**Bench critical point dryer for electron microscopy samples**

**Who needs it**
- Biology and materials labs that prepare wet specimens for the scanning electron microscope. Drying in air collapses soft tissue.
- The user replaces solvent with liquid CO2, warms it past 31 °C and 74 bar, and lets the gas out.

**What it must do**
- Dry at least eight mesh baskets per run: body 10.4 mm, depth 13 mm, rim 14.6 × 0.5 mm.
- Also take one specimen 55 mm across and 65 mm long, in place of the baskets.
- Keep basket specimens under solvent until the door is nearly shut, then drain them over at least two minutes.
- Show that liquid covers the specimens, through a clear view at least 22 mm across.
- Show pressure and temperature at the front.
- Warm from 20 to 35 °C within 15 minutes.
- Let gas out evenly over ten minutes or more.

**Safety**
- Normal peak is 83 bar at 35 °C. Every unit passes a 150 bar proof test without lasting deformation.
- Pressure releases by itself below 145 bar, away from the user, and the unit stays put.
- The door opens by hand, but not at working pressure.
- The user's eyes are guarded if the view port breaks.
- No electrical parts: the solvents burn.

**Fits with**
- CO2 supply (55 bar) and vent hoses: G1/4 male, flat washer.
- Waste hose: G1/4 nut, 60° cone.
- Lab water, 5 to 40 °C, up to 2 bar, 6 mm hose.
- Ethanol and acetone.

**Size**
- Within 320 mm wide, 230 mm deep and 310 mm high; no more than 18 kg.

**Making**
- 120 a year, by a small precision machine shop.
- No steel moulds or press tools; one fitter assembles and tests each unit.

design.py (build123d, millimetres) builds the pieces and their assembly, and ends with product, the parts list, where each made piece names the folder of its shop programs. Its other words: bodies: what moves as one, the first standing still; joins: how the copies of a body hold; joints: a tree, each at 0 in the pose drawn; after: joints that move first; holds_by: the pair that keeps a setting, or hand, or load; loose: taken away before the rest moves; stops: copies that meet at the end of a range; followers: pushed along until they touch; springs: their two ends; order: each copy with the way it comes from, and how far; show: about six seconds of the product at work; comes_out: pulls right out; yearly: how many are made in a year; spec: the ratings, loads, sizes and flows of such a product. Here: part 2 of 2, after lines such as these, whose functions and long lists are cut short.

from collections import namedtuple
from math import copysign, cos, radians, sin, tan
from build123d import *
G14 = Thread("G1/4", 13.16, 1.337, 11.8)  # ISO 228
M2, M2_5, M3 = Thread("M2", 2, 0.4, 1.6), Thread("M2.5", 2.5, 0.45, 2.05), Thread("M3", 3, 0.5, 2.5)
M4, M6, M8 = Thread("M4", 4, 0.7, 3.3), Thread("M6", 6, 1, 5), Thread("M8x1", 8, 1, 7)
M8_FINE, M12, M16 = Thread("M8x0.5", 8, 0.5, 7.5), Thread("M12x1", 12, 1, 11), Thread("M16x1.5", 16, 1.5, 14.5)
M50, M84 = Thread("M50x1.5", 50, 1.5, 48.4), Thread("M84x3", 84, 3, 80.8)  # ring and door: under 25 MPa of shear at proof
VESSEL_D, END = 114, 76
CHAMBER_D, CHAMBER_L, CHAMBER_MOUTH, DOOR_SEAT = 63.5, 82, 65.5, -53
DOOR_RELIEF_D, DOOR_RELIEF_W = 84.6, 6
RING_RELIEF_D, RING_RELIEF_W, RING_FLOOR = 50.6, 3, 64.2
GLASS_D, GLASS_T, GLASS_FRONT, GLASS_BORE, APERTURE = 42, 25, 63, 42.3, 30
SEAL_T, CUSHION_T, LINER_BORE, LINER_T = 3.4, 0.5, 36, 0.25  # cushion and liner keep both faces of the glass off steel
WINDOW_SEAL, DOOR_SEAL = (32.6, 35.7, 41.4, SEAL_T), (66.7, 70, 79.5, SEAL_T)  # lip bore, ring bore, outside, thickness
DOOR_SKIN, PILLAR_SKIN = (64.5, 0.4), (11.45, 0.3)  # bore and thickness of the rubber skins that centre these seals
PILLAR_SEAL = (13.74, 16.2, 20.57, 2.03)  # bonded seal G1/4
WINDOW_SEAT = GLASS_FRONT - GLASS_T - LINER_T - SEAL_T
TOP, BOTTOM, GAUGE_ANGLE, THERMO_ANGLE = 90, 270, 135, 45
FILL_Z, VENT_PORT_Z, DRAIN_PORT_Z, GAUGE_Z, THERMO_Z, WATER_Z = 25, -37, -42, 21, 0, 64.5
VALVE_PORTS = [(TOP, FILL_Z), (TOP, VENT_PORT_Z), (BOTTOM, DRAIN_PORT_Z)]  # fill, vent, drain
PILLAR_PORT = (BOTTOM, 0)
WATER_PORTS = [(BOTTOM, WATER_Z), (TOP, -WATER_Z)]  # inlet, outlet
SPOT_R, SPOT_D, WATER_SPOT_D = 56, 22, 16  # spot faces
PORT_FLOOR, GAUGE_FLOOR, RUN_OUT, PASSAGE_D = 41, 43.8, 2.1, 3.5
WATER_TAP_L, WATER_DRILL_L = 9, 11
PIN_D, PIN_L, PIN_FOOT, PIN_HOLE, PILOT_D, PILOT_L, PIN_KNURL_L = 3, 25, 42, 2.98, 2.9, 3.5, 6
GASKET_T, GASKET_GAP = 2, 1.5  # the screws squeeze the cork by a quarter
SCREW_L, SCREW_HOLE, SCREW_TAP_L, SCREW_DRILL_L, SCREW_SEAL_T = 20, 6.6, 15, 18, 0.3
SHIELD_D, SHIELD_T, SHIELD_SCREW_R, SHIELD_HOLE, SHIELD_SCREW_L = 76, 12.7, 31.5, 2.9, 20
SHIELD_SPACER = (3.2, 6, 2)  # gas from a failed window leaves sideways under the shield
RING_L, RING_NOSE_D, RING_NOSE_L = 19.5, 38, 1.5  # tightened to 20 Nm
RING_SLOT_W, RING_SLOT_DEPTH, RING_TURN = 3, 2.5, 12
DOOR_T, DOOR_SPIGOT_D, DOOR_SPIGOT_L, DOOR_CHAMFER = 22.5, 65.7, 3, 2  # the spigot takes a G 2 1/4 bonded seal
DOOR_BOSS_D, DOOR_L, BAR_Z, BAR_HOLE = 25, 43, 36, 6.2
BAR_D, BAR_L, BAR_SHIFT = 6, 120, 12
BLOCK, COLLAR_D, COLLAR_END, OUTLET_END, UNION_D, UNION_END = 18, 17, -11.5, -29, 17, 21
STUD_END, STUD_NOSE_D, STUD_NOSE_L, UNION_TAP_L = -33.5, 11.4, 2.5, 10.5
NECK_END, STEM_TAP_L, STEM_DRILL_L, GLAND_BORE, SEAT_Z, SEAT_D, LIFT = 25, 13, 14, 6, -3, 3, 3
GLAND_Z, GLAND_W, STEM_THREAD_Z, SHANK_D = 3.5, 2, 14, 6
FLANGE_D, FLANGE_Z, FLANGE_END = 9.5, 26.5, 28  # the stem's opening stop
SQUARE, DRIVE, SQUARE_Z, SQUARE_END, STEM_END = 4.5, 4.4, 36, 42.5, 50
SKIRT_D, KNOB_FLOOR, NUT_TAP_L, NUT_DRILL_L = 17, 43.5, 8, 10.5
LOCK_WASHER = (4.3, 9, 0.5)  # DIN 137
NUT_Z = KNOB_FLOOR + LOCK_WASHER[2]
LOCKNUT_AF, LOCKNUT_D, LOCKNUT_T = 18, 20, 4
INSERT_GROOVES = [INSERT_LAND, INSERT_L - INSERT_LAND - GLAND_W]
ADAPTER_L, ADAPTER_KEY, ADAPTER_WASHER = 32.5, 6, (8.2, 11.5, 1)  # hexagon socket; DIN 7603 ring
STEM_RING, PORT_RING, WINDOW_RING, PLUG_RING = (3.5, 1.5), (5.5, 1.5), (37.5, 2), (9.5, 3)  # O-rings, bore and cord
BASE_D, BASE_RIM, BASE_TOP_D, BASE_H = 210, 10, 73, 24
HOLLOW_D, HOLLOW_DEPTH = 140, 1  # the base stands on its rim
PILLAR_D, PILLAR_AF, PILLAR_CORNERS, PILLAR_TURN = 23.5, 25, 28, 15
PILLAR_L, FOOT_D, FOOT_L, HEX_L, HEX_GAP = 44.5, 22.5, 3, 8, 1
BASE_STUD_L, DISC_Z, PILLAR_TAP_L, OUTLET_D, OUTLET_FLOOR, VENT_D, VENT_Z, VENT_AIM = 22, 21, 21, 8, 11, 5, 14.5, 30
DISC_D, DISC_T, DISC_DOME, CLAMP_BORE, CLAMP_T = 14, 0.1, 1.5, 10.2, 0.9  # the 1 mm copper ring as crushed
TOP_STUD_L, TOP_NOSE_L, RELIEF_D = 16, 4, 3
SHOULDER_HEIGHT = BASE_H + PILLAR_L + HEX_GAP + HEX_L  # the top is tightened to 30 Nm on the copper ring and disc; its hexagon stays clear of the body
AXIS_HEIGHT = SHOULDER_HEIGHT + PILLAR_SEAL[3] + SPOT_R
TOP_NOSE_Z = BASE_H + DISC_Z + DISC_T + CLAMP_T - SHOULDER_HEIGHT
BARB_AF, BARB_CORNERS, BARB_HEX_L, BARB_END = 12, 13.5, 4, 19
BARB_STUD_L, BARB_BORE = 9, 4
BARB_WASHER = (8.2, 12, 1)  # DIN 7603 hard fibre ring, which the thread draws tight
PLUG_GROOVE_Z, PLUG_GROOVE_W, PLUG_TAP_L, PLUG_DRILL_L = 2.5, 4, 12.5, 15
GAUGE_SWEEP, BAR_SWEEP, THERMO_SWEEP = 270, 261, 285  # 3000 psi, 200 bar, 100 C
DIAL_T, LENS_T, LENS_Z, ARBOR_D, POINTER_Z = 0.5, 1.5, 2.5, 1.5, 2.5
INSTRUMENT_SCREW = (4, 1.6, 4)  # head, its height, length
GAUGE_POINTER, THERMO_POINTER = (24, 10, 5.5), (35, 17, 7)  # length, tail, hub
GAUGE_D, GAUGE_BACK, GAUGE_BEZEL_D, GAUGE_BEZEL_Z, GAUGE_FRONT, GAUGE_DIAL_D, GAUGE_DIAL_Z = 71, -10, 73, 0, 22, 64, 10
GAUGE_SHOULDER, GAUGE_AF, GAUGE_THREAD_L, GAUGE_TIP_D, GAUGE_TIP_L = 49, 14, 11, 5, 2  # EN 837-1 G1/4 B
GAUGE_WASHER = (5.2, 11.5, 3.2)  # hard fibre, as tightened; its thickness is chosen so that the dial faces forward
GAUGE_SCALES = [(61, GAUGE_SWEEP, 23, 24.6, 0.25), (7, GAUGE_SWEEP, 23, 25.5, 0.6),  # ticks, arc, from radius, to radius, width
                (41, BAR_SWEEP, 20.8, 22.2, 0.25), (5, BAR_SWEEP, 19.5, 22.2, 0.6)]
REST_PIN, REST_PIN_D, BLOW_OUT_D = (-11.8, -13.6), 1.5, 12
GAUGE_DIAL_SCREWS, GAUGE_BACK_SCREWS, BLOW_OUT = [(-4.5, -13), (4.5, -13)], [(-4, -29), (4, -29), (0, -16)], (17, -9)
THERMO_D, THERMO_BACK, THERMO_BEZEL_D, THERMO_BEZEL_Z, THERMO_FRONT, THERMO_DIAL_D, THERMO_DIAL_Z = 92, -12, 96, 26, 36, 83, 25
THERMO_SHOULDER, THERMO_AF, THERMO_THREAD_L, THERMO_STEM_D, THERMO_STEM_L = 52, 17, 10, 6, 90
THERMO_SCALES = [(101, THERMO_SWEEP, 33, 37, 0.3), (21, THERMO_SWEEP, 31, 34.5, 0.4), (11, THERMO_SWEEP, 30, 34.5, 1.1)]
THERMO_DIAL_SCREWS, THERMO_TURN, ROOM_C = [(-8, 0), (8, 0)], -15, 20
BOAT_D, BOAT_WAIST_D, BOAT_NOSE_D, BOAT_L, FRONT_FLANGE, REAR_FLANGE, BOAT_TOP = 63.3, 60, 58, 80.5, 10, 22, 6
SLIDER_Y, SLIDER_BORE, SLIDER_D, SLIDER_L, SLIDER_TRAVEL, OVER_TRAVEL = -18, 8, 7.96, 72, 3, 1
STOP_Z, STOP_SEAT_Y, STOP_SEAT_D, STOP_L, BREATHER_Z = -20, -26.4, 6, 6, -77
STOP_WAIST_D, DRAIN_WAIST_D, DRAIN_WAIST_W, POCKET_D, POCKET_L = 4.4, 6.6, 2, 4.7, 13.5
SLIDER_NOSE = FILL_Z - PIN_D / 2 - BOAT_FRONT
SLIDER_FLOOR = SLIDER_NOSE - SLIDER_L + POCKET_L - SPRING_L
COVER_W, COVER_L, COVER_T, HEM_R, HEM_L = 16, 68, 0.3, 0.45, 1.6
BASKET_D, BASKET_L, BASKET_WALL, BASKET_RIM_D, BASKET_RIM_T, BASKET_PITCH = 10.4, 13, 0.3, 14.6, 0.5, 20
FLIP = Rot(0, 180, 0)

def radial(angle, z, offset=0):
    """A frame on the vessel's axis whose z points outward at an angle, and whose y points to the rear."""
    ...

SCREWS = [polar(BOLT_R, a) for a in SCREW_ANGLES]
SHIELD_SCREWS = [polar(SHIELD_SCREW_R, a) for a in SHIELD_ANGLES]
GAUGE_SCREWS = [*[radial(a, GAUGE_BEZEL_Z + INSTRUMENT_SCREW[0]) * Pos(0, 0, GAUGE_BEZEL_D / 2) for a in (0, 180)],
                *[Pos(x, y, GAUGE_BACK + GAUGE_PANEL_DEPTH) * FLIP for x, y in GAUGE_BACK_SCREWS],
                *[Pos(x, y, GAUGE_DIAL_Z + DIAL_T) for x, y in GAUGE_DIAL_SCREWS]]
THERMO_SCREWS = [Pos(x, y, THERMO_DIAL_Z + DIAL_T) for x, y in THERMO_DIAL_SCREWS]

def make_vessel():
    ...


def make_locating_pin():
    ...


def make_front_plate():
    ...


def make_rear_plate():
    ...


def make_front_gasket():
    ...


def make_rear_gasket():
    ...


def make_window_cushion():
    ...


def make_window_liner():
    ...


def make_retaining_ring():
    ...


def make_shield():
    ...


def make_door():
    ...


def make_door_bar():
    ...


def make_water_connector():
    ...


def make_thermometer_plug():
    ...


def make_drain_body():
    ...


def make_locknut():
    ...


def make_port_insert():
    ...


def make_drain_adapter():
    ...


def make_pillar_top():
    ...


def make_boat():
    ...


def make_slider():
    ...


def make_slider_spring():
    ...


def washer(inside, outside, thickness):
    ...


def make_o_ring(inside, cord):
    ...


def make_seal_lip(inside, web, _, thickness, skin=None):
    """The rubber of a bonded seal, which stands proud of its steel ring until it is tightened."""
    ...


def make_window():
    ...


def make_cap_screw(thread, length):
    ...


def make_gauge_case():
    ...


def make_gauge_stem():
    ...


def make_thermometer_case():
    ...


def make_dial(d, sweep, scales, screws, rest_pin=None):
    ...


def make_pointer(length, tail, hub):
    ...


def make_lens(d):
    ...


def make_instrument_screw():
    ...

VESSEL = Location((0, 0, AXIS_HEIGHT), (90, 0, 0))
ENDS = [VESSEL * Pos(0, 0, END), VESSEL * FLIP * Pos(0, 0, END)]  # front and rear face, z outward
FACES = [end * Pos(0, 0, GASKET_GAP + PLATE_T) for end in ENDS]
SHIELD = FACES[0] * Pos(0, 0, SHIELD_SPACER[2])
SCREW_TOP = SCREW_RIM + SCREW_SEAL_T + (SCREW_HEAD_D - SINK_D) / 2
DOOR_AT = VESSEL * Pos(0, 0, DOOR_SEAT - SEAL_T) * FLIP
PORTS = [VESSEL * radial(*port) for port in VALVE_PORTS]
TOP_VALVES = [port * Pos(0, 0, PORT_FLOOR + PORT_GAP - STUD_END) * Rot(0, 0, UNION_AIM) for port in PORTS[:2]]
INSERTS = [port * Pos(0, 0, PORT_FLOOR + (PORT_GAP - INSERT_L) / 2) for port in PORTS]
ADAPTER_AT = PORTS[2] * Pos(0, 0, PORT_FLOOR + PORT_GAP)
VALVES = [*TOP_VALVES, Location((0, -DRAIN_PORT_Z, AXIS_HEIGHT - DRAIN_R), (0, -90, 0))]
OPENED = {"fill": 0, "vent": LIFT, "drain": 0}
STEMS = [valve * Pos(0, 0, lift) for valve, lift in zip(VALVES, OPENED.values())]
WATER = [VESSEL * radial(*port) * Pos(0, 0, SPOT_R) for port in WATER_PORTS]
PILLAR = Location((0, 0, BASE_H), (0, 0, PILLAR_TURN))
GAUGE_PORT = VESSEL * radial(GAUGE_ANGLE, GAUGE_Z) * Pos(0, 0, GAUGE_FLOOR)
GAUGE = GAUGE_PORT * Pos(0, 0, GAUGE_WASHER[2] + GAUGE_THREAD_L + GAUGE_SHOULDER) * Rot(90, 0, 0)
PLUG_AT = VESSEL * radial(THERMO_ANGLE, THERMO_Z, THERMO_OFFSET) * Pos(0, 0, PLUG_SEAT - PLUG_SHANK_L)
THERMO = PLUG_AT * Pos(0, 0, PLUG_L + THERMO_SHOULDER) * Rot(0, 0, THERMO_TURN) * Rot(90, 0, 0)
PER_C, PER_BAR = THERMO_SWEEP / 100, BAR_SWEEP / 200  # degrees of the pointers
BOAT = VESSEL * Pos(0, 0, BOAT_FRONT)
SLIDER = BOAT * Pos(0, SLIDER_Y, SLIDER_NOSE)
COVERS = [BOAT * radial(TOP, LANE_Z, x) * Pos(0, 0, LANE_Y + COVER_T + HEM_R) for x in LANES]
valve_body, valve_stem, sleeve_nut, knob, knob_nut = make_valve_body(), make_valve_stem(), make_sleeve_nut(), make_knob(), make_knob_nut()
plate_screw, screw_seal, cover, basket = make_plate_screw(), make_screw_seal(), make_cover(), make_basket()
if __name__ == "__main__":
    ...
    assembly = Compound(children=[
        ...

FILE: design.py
        PILLAR * Pos(0, 0, DISC_Z + DISC_T) * washer(CLAMP_BORE, DISC_D, CLAMP_T),  # Clamp ring-1
        Location((0, 0, SHOULDER_HEIGHT), (0, 0, PILLAR_TURN)) * make_pillar_top(),  # Pillar top-1
        Location((0, 0, SHOULDER_HEIGHT)) * washer(*PILLAR_SEAL[1:]),  # Pillar seal ring-1
        Location((0, 0, SHOULDER_HEIGHT)) * make_seal_lip(*PILLAR_SEAL, PILLAR_SKIN),  # Pillar seal lip-1
        VESSEL * make_vessel(),  # Vessel-1
        VESSEL * radial(TOP, FILL_Z) * Pos(0, 0, -PIN_FOOT) * make_locating_pin(),  # Locating pin-1
        ENDS[0] * Pos(0, 0, (GASKET_GAP - GASKET_T) / 2) * make_front_gasket(),  # Front gasket-1
        ENDS[1] * Pos(0, 0, (GASKET_GAP - GASKET_T) / 2) * make_rear_gasket(),  # Rear gasket-1
        ENDS[0] * Pos(0, 0, GASKET_GAP) * make_front_plate(),  # Front plate-1
        ENDS[1] * Pos(0, 0, GASKET_GAP) * make_rear_plate(),  # Rear plate-1
        *[face * Pos(x, y) * screw_seal for face in FACES for x, y in SCREWS],  # Screw seal
        *[face * Pos(x, y, SCREW_TOP) * plate_screw for face in FACES for x, y in SCREWS],  # Plate screw
        *[port * washer(*BARB_WASHER) for port in WATER],  # Connector washer
        *[port * Pos(0, 0, BARB_WASHER[2]) * make_water_connector() for port in WATER],  # Water connector
        VESSEL * Pos(0, 0, WINDOW_SEAT) * washer(*WINDOW_SEAL[1:]),  # Window seal ring-1
        VESSEL * Pos(0, 0, WINDOW_SEAT) * make_seal_lip(*WINDOW_SEAL),  # Window seal lip-1
        VESSEL * Pos(0, 0, WINDOW_SEAT + SEAL_T) * make_window_liner(),  # Window liner-1
        VESSEL * Pos(0, 0, GLASS_FRONT - GLASS_T) * make_window(),  # Window-1
        VESSEL * Pos(0, 0, GLASS_FRONT) * make_window_cushion(),  # Window cushion-1
        VESSEL * Pos(0, 0, GLASS_FRONT + CUSHION_T + RING_NOSE_L / 2) * make_o_ring(*WINDOW_RING),  # Window O-ring-1
        VESSEL * Pos(0, 0, GLASS_FRONT + CUSHION_T) * Rot(0, 0, RING_TURN) * make_retaining_ring(),  # Retaining ring-1
        *[FACES[0] * Pos(x, y) * washer(*SHIELD_SPACER) for x, y in SHIELD_SCREWS],  # Shield spacer
        SHIELD * make_shield(),  # Shield-1
        *[SHIELD * Pos(x, y, SHIELD_T) * make_cap_screw(M2_5, SHIELD_SCREW_L) for x, y in SHIELD_SCREWS],  # Shield screw
        DOOR_AT * make_door(),  # Door-1
        DOOR_AT * Pos(0, 0, -SEAL_T) * washer(*DOOR_SEAL[1:]),  # Door seal ring-1
        DOOR_AT * Pos(0, 0, -SEAL_T) * make_seal_lip(*DOOR_SEAL, DOOR_SKIN),  # Door seal lip-1
        DOOR_AT * Location((-BAR_SHIFT, 0, BAR_Z), (0, 90, 0)) * make_door_bar(),  # Door bar-1
        *[place * make_port_insert() for place in INSERTS],  # Port insert
        *[place * Pos(0, 0, z + GLAND_W / 2) * make_o_ring(*PORT_RING) for place in INSERTS for z in INSERT_GROOVES],  # Port O-ring
        *[port * Pos(0, 0, SPOT_R) * make_locknut() for port in PORTS],  # Locknut
        ADAPTER_AT * make_drain_adapter(),  # Drain adapter-1
        ADAPTER_AT * Pos(0, 0, ADAPTER_L) * washer(*ADAPTER_WASHER),  # Adapter washer-1
        *[valve * valve_body for valve in TOP_VALVES],  # Valve body
        VALVES[2] * make_drain_body(),  # Drain body-1
        *[valve * sleeve_nut for valve in VALVES],  # Sleeve nut
        *[stem * valve_stem for stem in STEMS],  # Valve stem
        *[stem * Pos(0, 0, GLAND_Z + GLAND_W / 2) * make_o_ring(*STEM_RING) for stem in STEMS],  # Stem O-ring
        *[stem * knob for stem in STEMS],  # Knob
        *[stem * Pos(0, 0, KNOB_FLOOR) * washer(*LOCK_WASHER) for stem in STEMS],  # Lock washer
        *[stem * knob_nut for stem in STEMS],  # Knob nut
        GAUGE_PORT * washer(*GAUGE_WASHER),  # Gauge washer-1
        GAUGE * make_gauge_stem(),  # Gauge stem-1
        GAUGE * make_gauge_case(),  # Gauge case-1
        GAUGE * Pos(0, 0, GAUGE_DIAL_Z) * make_dial(GAUGE_DIAL_D, GAUGE_SWEEP, GAUGE_SCALES, GAUGE_DIAL_SCREWS, REST_PIN),  # Gauge dial-1
        GAUGE * Pos(0, 0, GAUGE_DIAL_Z + POINTER_Z) * Rot(0, 0, TOP + GAUGE_SWEEP / 2) * make_pointer(*GAUGE_POINTER),  # Gauge pointer-1
        GAUGE * Pos(0, 0, GAUGE_FRONT - LENS_Z) * make_lens(GAUGE_DIAL_D),  # Gauge lens-1
        *[GAUGE * place * make_instrument_screw() for place in GAUGE_SCREWS],  # Gauge screw
        PLUG_AT * make_thermometer_plug(),  # Thermometer plug-1
        PLUG_AT * Pos(0, 0, PLUG_GROOVE_Z + PLUG_GROOVE_W / 2) * make_o_ring(*PLUG_RING),  # Plug O-ring-1
        THERMO * make_thermometer_case(),  # Thermometer case-1
        THERMO * Pos(0, 0, THERMO_DIAL_Z) * make_dial(THERMO_DIAL_D, THERMO_SWEEP, THERMO_SCALES, THERMO_DIAL_SCREWS),  # Thermometer dial-1
        THERMO * Pos(0, 0, THERMO_DIAL_Z + POINTER_Z) * Rot(0, 0, TOP + THERMO_SWEEP / 2 - ROOM_C * PER_C) * make_pointer(*THERMO_POINTER),  # Thermometer pointer-1
        THERMO * Pos(0, 0, THERMO_FRONT - LENS_Z) * make_lens(THERMO_DIAL_D),  # Thermometer lens-1
        *[THERMO * place * make_instrument_screw() for place in THERMO_SCREWS],  # Thermometer screw
        BOAT * make_boat(),  # Boat-1
        SLIDER * make_slider(),  # Slider-1
        BOAT * Pos(0, SLIDER_Y, SLIDER_FLOOR) * make_slider_spring(),  # Slider spring-1
        BOAT * radial(BOTTOM, STOP_Z) * Pos(0, 0, -STOP_SEAT_Y) * make_cap_screw(M3, STOP_L),  # Slider screw-1
        *[place * cover for place in COVERS],  # Cover
        *[place * Pos(0, k * BASKET_PITCH, -HEM_R) * basket for place in COVERS for k in (-1, 0, 1)],  # Basket
    ])


# ---- The product

def point(place, z=0, x=0):
    return [round(v, 3) for v in (place * Pos(x, 0, z)).position]


def way(place):
    return [round(v, 6) for v in place.z_axis.direction]


def copies(name, count, first=1):
    return [f"{name}-{k}" for k in range(first, first + count)]


def put(names, direction, travel):
    return {"put": [names] if isinstance(names, str) else names, "from": direction, "travel": travel}


def made(material, finish, *names):
    return {name: {"folder": name.lower().replace(" ", "_"), "material": material, "finish": finish, "threads": THREADS.get(name, [])} for name in names}


def bought(name, material, finish, grams, **more):
    return {"bought": name, "material": material, "finish": finish, "grams": grams, **more}


def male(thread, z0, z1, place=Location()):
    return {"male": True, "d": thread.d, "pitch": thread.pitch, "from": point(place, z0), "to": point(place, z1)}


def female(*thread):
    return {**male(*thread), "male": False}


def bonded_seal(name, sold_as, grams):
    return {f"{name} ring": bought(sold_as, "stainless steel 316", "stainless steel", grams),
            f"{name} lip": bought(sold_as, "rubber EPDM", "black rubber", grams / 10)}


def o_ring(size):
    return {"bought": "ORING {}x{}".format(*size), "material": "rubber EPDM", "finish": "black rubber"}


def valve_steps(k):
    """Builds valve k on its body."""
    out = way(VALVES[k - 1])
    return [{"group": f"stem {k}", "steps": [{"put": [f"Valve stem-{k}"]}, put(f"Stem O-ring-{k}", [-v for v in out], 15)]},
            put(f"@stem {k}", out, 35), *[put(f"{name}-{k}", out, 45) for name in ("Sleeve nut", "Knob", "Lock washer", "Knob nut")]]


THREADS = {
    "Vessel": [female(M84, -END, DOOR_SEAT - DOOR_RELIEF_W), female(M50, END, RING_FLOOR + RING_RELIEF_W),
               female(G14, VESSEL_D / 2, GAUGE_FLOOR + RUN_OUT, radial(GAUGE_ANGLE, GAUGE_Z)),
               *[female(G14, SPOT_R, PORT_FLOOR + RUN_OUT, radial(*port)) for port in (*VALVE_PORTS, PILLAR_PORT)],
               *[female(M8, SPOT_R, SPOT_R - WATER_TAP_L, radial(*port)) for port in WATER_PORTS]],
    "Door": [male(M84, 0, DOOR_T)],
    "Retaining ring": [male(M50, RING_NOSE_L, RING_L)],
    "Water connector": [male(M8, 0, -BARB_STUD_L)],
    **{name: [male(G14, COLLAR_END, end), male(M12, BLOCK / 2, NECK_END), female(M8_FINE, NECK_END, NECK_END - STEM_TAP_L),
              female(G14, UNION_END, UNION_END - UNION_TAP_L, Rot(0, 90, 0))]
       for name, end in (("Valve body", STUD_END + STUD_NOSE_L), ("Drain body", OUTLET_END))},
    "Valve stem": [male(M8_FINE, STEM_THREAD_Z, FLANGE_Z), male(M4, SQUARE_END, STEM_END)],
    "Sleeve nut": [female(M12, BLOCK / 2, NECK_END + RUN_OUT)],
    "Knob nut": [female(M4, NUT_Z, NUT_Z + NUT_TAP_L)],
    "Locknut": [female(G14, 0, LOCKNUT_T)],
    "Drain adapter": [male(G14, STUD_NOSE_L, ADAPTER_L - STUD_NOSE_L)],
    "Base": [female(M16, BASE_H, HOLLOW_DEPTH)],
    "Pillar body": [male(M16, 0, -BASE_STUD_L), female(M16, PILLAR_L, PILLAR_L - PILLAR_TAP_L)],
    "Pillar top": [male(G14, 0, TOP_STUD_L - STUD_NOSE_L), male(M16, -HEX_L, TOP_NOSE_Z + TOP_NOSE_L)],
}
BRASS, STAINLESS = "brass C360", "stainless steel 316"
PRESSURE_GAUGE = f"pressure gauge, case {GAUGE_D}, 0 to 200 bar, class 2.5, G1/4 below"
THERMOMETER = f"bimetal dial thermometer, case {THERMO_D}, 0 to 100 C, class 1, G1/4 below"
VALVE_BODIES = [*copies("Valve body", 2), "Drain body-1"]
GAUGE_UNIT = ["Gauge stem-1", "Gauge case-1", "Gauge dial-1", "Gauge pointer-1", "Gauge lens-1", *copies("Gauge screw", len(GAUGE_SCREWS))]
THERMO_UNIT = ["Thermometer case-1", "Thermometer dial-1", "Thermometer pointer-1", "Thermometer lens-1", *copies("Thermometer screw", len(THERMO_SCREWS))]
ABOVE, BELOW, FRONT, REAR, RIGHT = [0, 0, 1], [0, 0, -1], [0, -1, 0], [0, 1, 0], [1, 0, 0]
DOOR_LIFT, BOAT_OUT = 90, 115  # how far each is drawn to the rear
FULL_OPEN, DOOR_OUT = 360 * LIFT / M8_FINE.pitch, 360 * DOOR_LIFT / M84.pitch
SHUT = {name: -360 * lift / M8_FINE.pitch for name, lift in OPENED.items()}
WORKING_BAR, PROOF_BAR, CYLINDER_BAR = 83, 172, 55
IN_CHAMBER = [0, 0, AXIS_HEIGHT + CHAMBER_D / 3]

product = {
    "name": "Critical point dryer",
    "yearly": 120,
    "pieces": {
        **made(BRASS, "chrome", "Vessel", "Front plate", "Rear plate", "Water connector", "Thermometer plug", "Valve body", "Drain body",
               "Sleeve nut", "Knob nut", "Locknut", "Drain adapter", "Pillar body", "Pillar top"),
        **made(STAINLESS, "stainless steel", "Retaining ring", "Door", "Port insert", "Slider"),
        **made("stainless steel 17-4PH", "stainless steel", "Valve stem", "Locating pin"),  # from bar that is sold aged, H1150
        **made("stainless steel 420", "stainless steel", "Door bar"),
        **made("stainless steel 304", "stainless steel", "Cover", "Slider spring"),
        **made("cork", "cork", "Front gasket", "Rear gasket"),
        **made("PC", "clear", "Shield"),  # hard-coated all over after milling
        **made("PET", "clear", "Window cushion", "Window liner"),
        **made("aluminium 6063-T6", "black anodised", "Knob"),
        **made("aluminium 6061-T6", "aluminium", "Boat"),
        **made("cast iron", "black paint", "Base"),
        "Window": bought("toughened sight glass 42 x 25, proof tested to 172 bar", "glass", "clear", 86),
        **bonded_seal("Window seal", "bonded seal 32.6 x 41.4 x 3.4, EPDM", 8),
        **bonded_seal("Door seal", "self-centring bonded seal G 2 1/4, 66.7 x 79.5 x 3.4, EPDM", 30),
        **bonded_seal("Pillar seal", "self-centring bonded seal G 1/4, 13.74 x 20.57 x 2.03, EPDM", 2),
        "Window O-ring": o_ring(WINDOW_RING),
        "Port O-ring": o_ring(PORT_RING),
        "Stem O-ring": o_ring(STEM_RING),
        "Plug O-ring": o_ring(PLUG_RING),
        "Bursting disc": bought("domed bursting disc 14, nickel, 128 bar", "nickel alloy 200", "nickel", 0.15),
        "Clamp ring": bought("flat sealing ring DIN 7603 10 x 14 x 1, copper, for M10", "copper, annealed", "copper", 0.65),
        "Adapter washer": bought("flat sealing ring DIN 7603 8 x 11.5 x 1, copper, for M8", "copper, annealed", "copper", 0.45),
        "Connector washer": bought("flat sealing ring DIN 7603 8 x 12 x 1, vulcanised fibre, for M8", "vulcanised fibre", "#8a3b2a plastic", 0.08),
        "Gauge washer": bought("gauge sealing washer G1/4, vulcanised fibre", "vulcanised fibre", "#8a3b2a plastic", 0.3),
        "Plate screw": bought("countersunk cross-head screw ISO 7046 M6 x 20, A2", "stainless steel 304", "stainless steel", 4.7,
                              threads=[male(M6, -3, -SCREW_L)]),
        "Screw seal": bought("countersunk sealing washer M6, nylon", "PA6", "grey plastic", 0.03),
        "Shield screw": {"bought": f"ISO4762 M2.5x{SHIELD_SCREW_L}", "material": "alloy steel 42CrMo4", "finish": "zinc steel"},  # class 12.9, zinc flake
        "Shield spacer": bought("round spacer M3 x 2, bore 3.2, outside 6, nylon", "PA6", "white plastic", 0.05),
        "Slider screw": {"bought": f"ISO4762 M3x{STOP_L}", "material": STAINLESS, "finish": "stainless steel"},
        "Lock washer": {"bought": "DIN137 M4", "material": "stainless spring steel 301", "finish": "stainless steel"},
        "Basket": bought("specimen basket 10 x 13, stainless mesh", STAINLESS, "stainless steel", 0.5),
        "Gauge stem": bought(PRESSURE_GAUGE, "brass", "brass", 38, threads=[male(G14, GAUGE_SHOULDER, GAUGE_SHOULDER + GAUGE_THREAD_L, radial(BOTTOM, 0))]),
        "Gauge case": bought(PRESSURE_GAUGE, "mild steel S235", "black paint", 85, threads=[female(M2, 0, -INSTRUMENT_SCREW[2] - 1, at) for at in GAUGE_SCREWS]),
        "Gauge dial": bought(PRESSURE_GAUGE, "aluminium", "white paint", 4),
        "Gauge pointer": bought(PRESSURE_GAUGE, "aluminium", "black paint", 0.2),
        "Gauge lens": bought(PRESSURE_GAUGE, "glass", "clear", 12),
        "Gauge screw": bought(PRESSURE_GAUGE, "stainless steel 304", "stainless steel", 0.22, threads=[male(M2, 0, -INSTRUMENT_SCREW[2])]),
        "Thermometer case": bought(THERMOMETER, "stainless steel 304", "stainless steel", 150,
                                   threads=[male(G14, THERMO_SHOULDER, THERMO_SHOULDER + THERMO_THREAD_L, radial(BOTTOM, 0)),
                                            *[female(M2, -DIAL_T, -INSTRUMENT_SCREW[2] - 1, at) for at in THERMO_SCREWS]]),
        "Thermometer dial": bought(THERMOMETER, "aluminium", "white paint", 6),
        "Thermometer pointer": bought(THERMOMETER, "aluminium", "black paint", 0.3),
        "Thermometer lens": bought(THERMOMETER, "glass", "clear", 18),
        "Thermometer screw": bought(THERMOMETER, "stainless steel 304", "stainless steel", 0.22, threads=[male(M2, 0, -INSTRUMENT_SCREW[2])]),
    },
    "bodies": {
        "frame": ["Base-1"],
        **{name: [f"Valve stem-{k}", f"Stem O-ring-{k}", f"Knob-{k}", f"Lock washer-{k}", f"Knob nut-{k}"] for k, name in enumerate(OPENED, 1)},
        "door": ["Door-1", "Door seal ring-1", "Door seal lip-1"],
        "bar": ["Door bar-1"],
        "boat": ["Boat-1", "Slider screw-1", "Slider spring-1", *copies("Cover", 3), *copies("Basket", 9)],
        "slider": ["Slider-1"],
        "pressure": ["Gauge pointer-1"],
        "temperature": ["Thermometer pointer-1"],
    },
    "joins": [
        ["Locating pin-1", "Vessel-1", "press"],  # knurled
        ["Plug O-ring-1", "Vessel-1", "press"],  # a push fit by hand, which the O-ring's friction holds
        ["Door seal lip-1", "Door-1", "press"],  # the seal's skin is stretched over the spigot by hand
        ["Drain adapter-1", "Drain body-1", "glue"],  # thread lock on the tightened thread, outside the copper ring that seals
        *[[name, "Boat-1", "rests"] for name in copies("Cover", 3)],
        *[[name, f"Cover-{k // 3 + 1}", "rests"] for k, name in enumerate(copies("Basket", 9))],
    ],
    "joints": [
        *[{"name": name, "type": "screw", "on": "frame", "moves": name, "at": point(valve), "axis": way(valve), "pitch": M8_FINE.pitch,
           "range": [SHUT[name], SHUT[name] + FULL_OPEN]} for name, valve in zip(OPENED, VALVES)],
        {"name": "door", "type": "screw", "on": "frame", "moves": "door", "at": point(DOOR_AT), "axis": REAR, "pitch": M84.pitch,
         "range": [0, DOOR_OUT], "comes_out": True},
        {"name": "bar", "type": "slide", "on": "door", "moves": "bar", "at": point(DOOR_AT, BAR_Z), "axis": RIGHT, "range": [0, BAR_L * 0.6], "loose": True},
        {"name": "boat", "type": "slide", "on": "frame", "moves": "boat", "at": point(BOAT), "axis": REAR, "range": [0, BOAT_OUT],
         "after": {"door": DOOR_OUT}, "comes_out": True},
        {"name": "slider", "type": "slide", "on": "boat", "moves": "slider", "at": point(SLIDER), "axis": FRONT,
         "range": [0, SLIDER_TRAVEL]},
        {"name": "pressure", "type": "hinge", "on": "frame", "moves": "pressure", "at": point(GAUGE, GAUGE_DIAL_Z), "axis": REAR,
         "range": [0, GAUGE_SWEEP], "holds_by": "load"},
        {"name": "temperature", "type": "hinge", "on": "frame", "moves": "temperature", "at": point(THERMO, THERMO_DIAL_Z), "axis": way(THERMO * FLIP),
         "range": [-ROOM_C * PER_C, THERMO_SWEEP - ROOM_C * PER_C], "holds_by": "load"},
    ],
    "stops": [
        *[{"joint": name, "at": SHUT[name], "between": [f"Valve stem-{k}", VALVE_BODIES[k - 1]]} for k, name in enumerate(OPENED, 1)],
        *[{"joint": name, "at": SHUT[name] + FULL_OPEN, "between": [f"Valve stem-{k}", f"Sleeve nut-{k}"]} for k, name in enumerate(OPENED, 1)],
        {"joint": "door", "at": 0, "between": ["Door seal ring-1", "Vessel-1"]},
        {"joint": "slider", "at": SLIDER_TRAVEL, "between": ["Slider-1", "Slider screw-1"]},
    ],
    "followers": [{"joint": "slider", "between": ["Slider-1", "Locating pin-1"], "toward": 1}],
    "springs": [{"copy": "Slider spring-1", "from": ["boat", point(SLIDER, SLIDER_FLOOR - SLIDER_NOSE)], "to": ["slider", point(SLIDER, POCKET_L - SLIDER_L)]}],
    "order": [
        {"put": ["Vessel-1"]},
        put("Locating pin-1", ABOVE, 100),
        put("Front gasket-1", FRONT, 20), put("Front plate-1", FRONT, 20),
        put(copies("Screw seal", 4), FRONT, 20), put(copies("Plate screw", 4), FRONT, 30),
        put("Rear gasket-1", REAR, 20), put("Rear plate-1", REAR, 20),
        put(copies("Screw seal", 4, 5), REAR, 20), put(copies("Plate screw", 4, 5), REAR, 30),
        *[put(f"{name}-{k}", way(port), 20) for k, port in enumerate(WATER, 1) for name in ("Connector washer", "Water connector")],
        put(["Window seal ring-1", "Window seal lip-1"], FRONT, 55),
        *[put(name, FRONT, 55) for name in ("Window liner-1", "Window-1", "Window cushion-1")],
        {"group": "ring", "steps": [{"put": ["Retaining ring-1"]}, put("Window O-ring-1", REAR, 10)]},
        *[put(name, FRONT, 30) for name in ("@ring", copies("Shield spacer", 4), "Shield-1", copies("Shield screw", 4))],
        *[step for k, port in enumerate(PORTS, 1) for step in (
            {"group": f"insert {k}", "steps": [
                {"put": [f"Port insert-{k}"]}, put(f"Port O-ring-{2 * k - 1}", way(port * FLIP), 10), put(f"Port O-ring-{2 * k}", way(port), 10)]},
            put(f"@insert {k}", way(port), 25))],
        *[step for k in (1, 2) for step in (
            {"group": f"valve {k}", "steps": [{"put": [f"Valve body-{k}"]}, put(f"Locknut-{k}", BELOW, 20), *valve_steps(k)]},
            put(f"@valve {k}", ABOVE, 20))],
        {"group": "valve 3", "steps": [
            {"put": ["Drain body-1"]}, *[put(name, ABOVE, 20) for name in ("Adapter washer-1", "Drain adapter-1", "Locknut-3")], *valve_steps(3)]},
        put("@valve 3", BELOW, 20),
        {"group": "stand", "steps": [
            {"put": ["Pillar body-1"]}, *[put(name, ABOVE, 30) for name in ("Bursting disc-1", "Clamp ring-1", "Pillar top-1")],
            put("Base-1", BELOW, 30), put(["Pillar seal ring-1", "Pillar seal lip-1"], ABOVE, 20)]},
        put("@stand", BELOW, 50),
        put("Gauge washer-1", way(GAUGE_PORT), 20), put(GAUGE_UNIT, way(GAUGE_PORT), 20),
        {"group": "thermometer", "steps": [
            {"put": ["Thermometer plug-1"]}, put("Plug O-ring-1", way(PLUG_AT * FLIP), 15), put(THERMO_UNIT, way(PLUG_AT), 50)]},
        put("@thermometer", way(PLUG_AT), 45),
        {"group": "boat", "steps": [
            {"put": ["Boat-1"]}, put("Slider spring-1", FRONT, 50), put("Slider-1", FRONT, 40), put("Slider screw-1", BELOW, 15),
            *[step for k in (1, 2, 3) for step in (
                {"group": f"cover {k}", "steps": [{"put": [f"Cover-{k}"]}, *[put(name, REAR, COVER_L) for name in copies("Basket", 3, 3 * k - 2)]]},
                put(f"@cover {k}", ABOVE, 20))]]},
        put("@boat", REAR, BOAT_OUT),
        {"group": "door", "steps": [{"put": ["Door-1"]}, put(["Door seal ring-1", "Door seal lip-1"], FRONT, 10)]},
        put("@door", REAR, 40),
        put("Door bar-1", RIGHT, BAR_L),
    ],
    "show": [
        {"move": {"vent": SHUT["vent"], "temperature": (15 - ROOM_C) * PER_C}, "seconds": 0.8},  # shut and cool
        {"move": {"fill": FULL_OPEN, "pressure": CYLINDER_BAR * PER_BAR}, "seconds": 0.8},  # fill with liquid CO2
        {"move": {"drain": FULL_OPEN / 2}, "seconds": 0.6},  # flush the solvent out
        {"move": {"drain": 0, "fill": 0}, "seconds": 0.6},
        {"move": {"temperature": (35 - ROOM_C) * PER_C, "pressure": WORKING_BAR * PER_BAR}, "seconds": 0.8},  # past the critical point
        {"move": {"vent": 0, "pressure": 0}, "seconds": 0.8},
        {"move": {"door": DOOR_OUT}, "seconds": 1.4},
        {"move": {"boat": BOAT_L}, "seconds": 0.6},
    ],
    "spec": {
        "bar": WORKING_BAR, "grams": 16300, "range_c": [5, 40], "meets": ["CO2", "ethanol", "acetone"],
        "wetted": ["Vessel-1", "Door-1", "Window-1", "Boat-1", "Pillar top-1", "Bursting disc-1", "Clamp ring-1", "Locating pin-1", "Drain adapter-1",
                   "Gauge stem-1", "Gauge washer-1", "Slider-1", "Slider spring-1", "Slider screw-1", *VALVE_BODIES, *copies("Basket", 9),
                   "Adapter washer-1", *copies("Port O-ring", 6), *[f"{name} seal lip-1" for name in ("Window", "Door", "Pillar")],
                   *[copy for name in ("Valve stem", "Stem O-ring", "Port insert", "Cover") for copy in copies(name, 3)]],
        "mates": [*[[f"Valve body-{k}", "G1/4", point(valve, x=UNION_END), way(valve * Rot(0, 90, 0))] for k, valve in enumerate(TOP_VALVES, 1)],
                  ["Drain body-1", "G1/4", point(VALVES[2], OUTLET_END), RIGHT],
                  *[["Vessel-1", "G1/4", point(port, SPOT_R), way(port)] for port in (*PORTS, VESSEL * radial(*PILLAR_PORT))],
                  ["Vessel-1", "G1/4", point(GAUGE_PORT, VESSEL_D / 2 - GAUGE_FLOOR), way(GAUGE_PORT)],
                  *[[f"Water connector-{k}", "hose barb 6", point(port, BARB_END), way(port)] for k, port in enumerate(WATER, 1)]],
        "loads": [{"in": "Vessel-1", "bar": PROOF_BAR},  # the proof test, with the pillar's port blanked
                  {"joint": "door", "newton_metres": 15}, *[{"joint": name, "newton_metres": 3} for name in OPENED]],
        "flows": [
            *[{"of": "CO2", "bar": WORKING_BAR, "in": ends[0], "out": ends[1], "open": {name: SHUT[name] + FULL_OPEN}, "shut": SHUT, "bore": 2}
              for name, ends in (("fill", (point(VALVES[0], x=UNION_END - 2), IN_CHAMBER)),
                                 ("vent", (IN_CHAMBER, point(VALVES[1], x=UNION_END - 2))),
                                 ("drain", (IN_CHAMBER, point(VALVES[2], OUTLET_END + 2))))],
            {"of": "water", "bar": 2, "in": point(WATER[0], BARB_END - 1), "out": point(WATER[1], BARB_END - 1), "bore": BARB_BORE},
        ],
    },
}
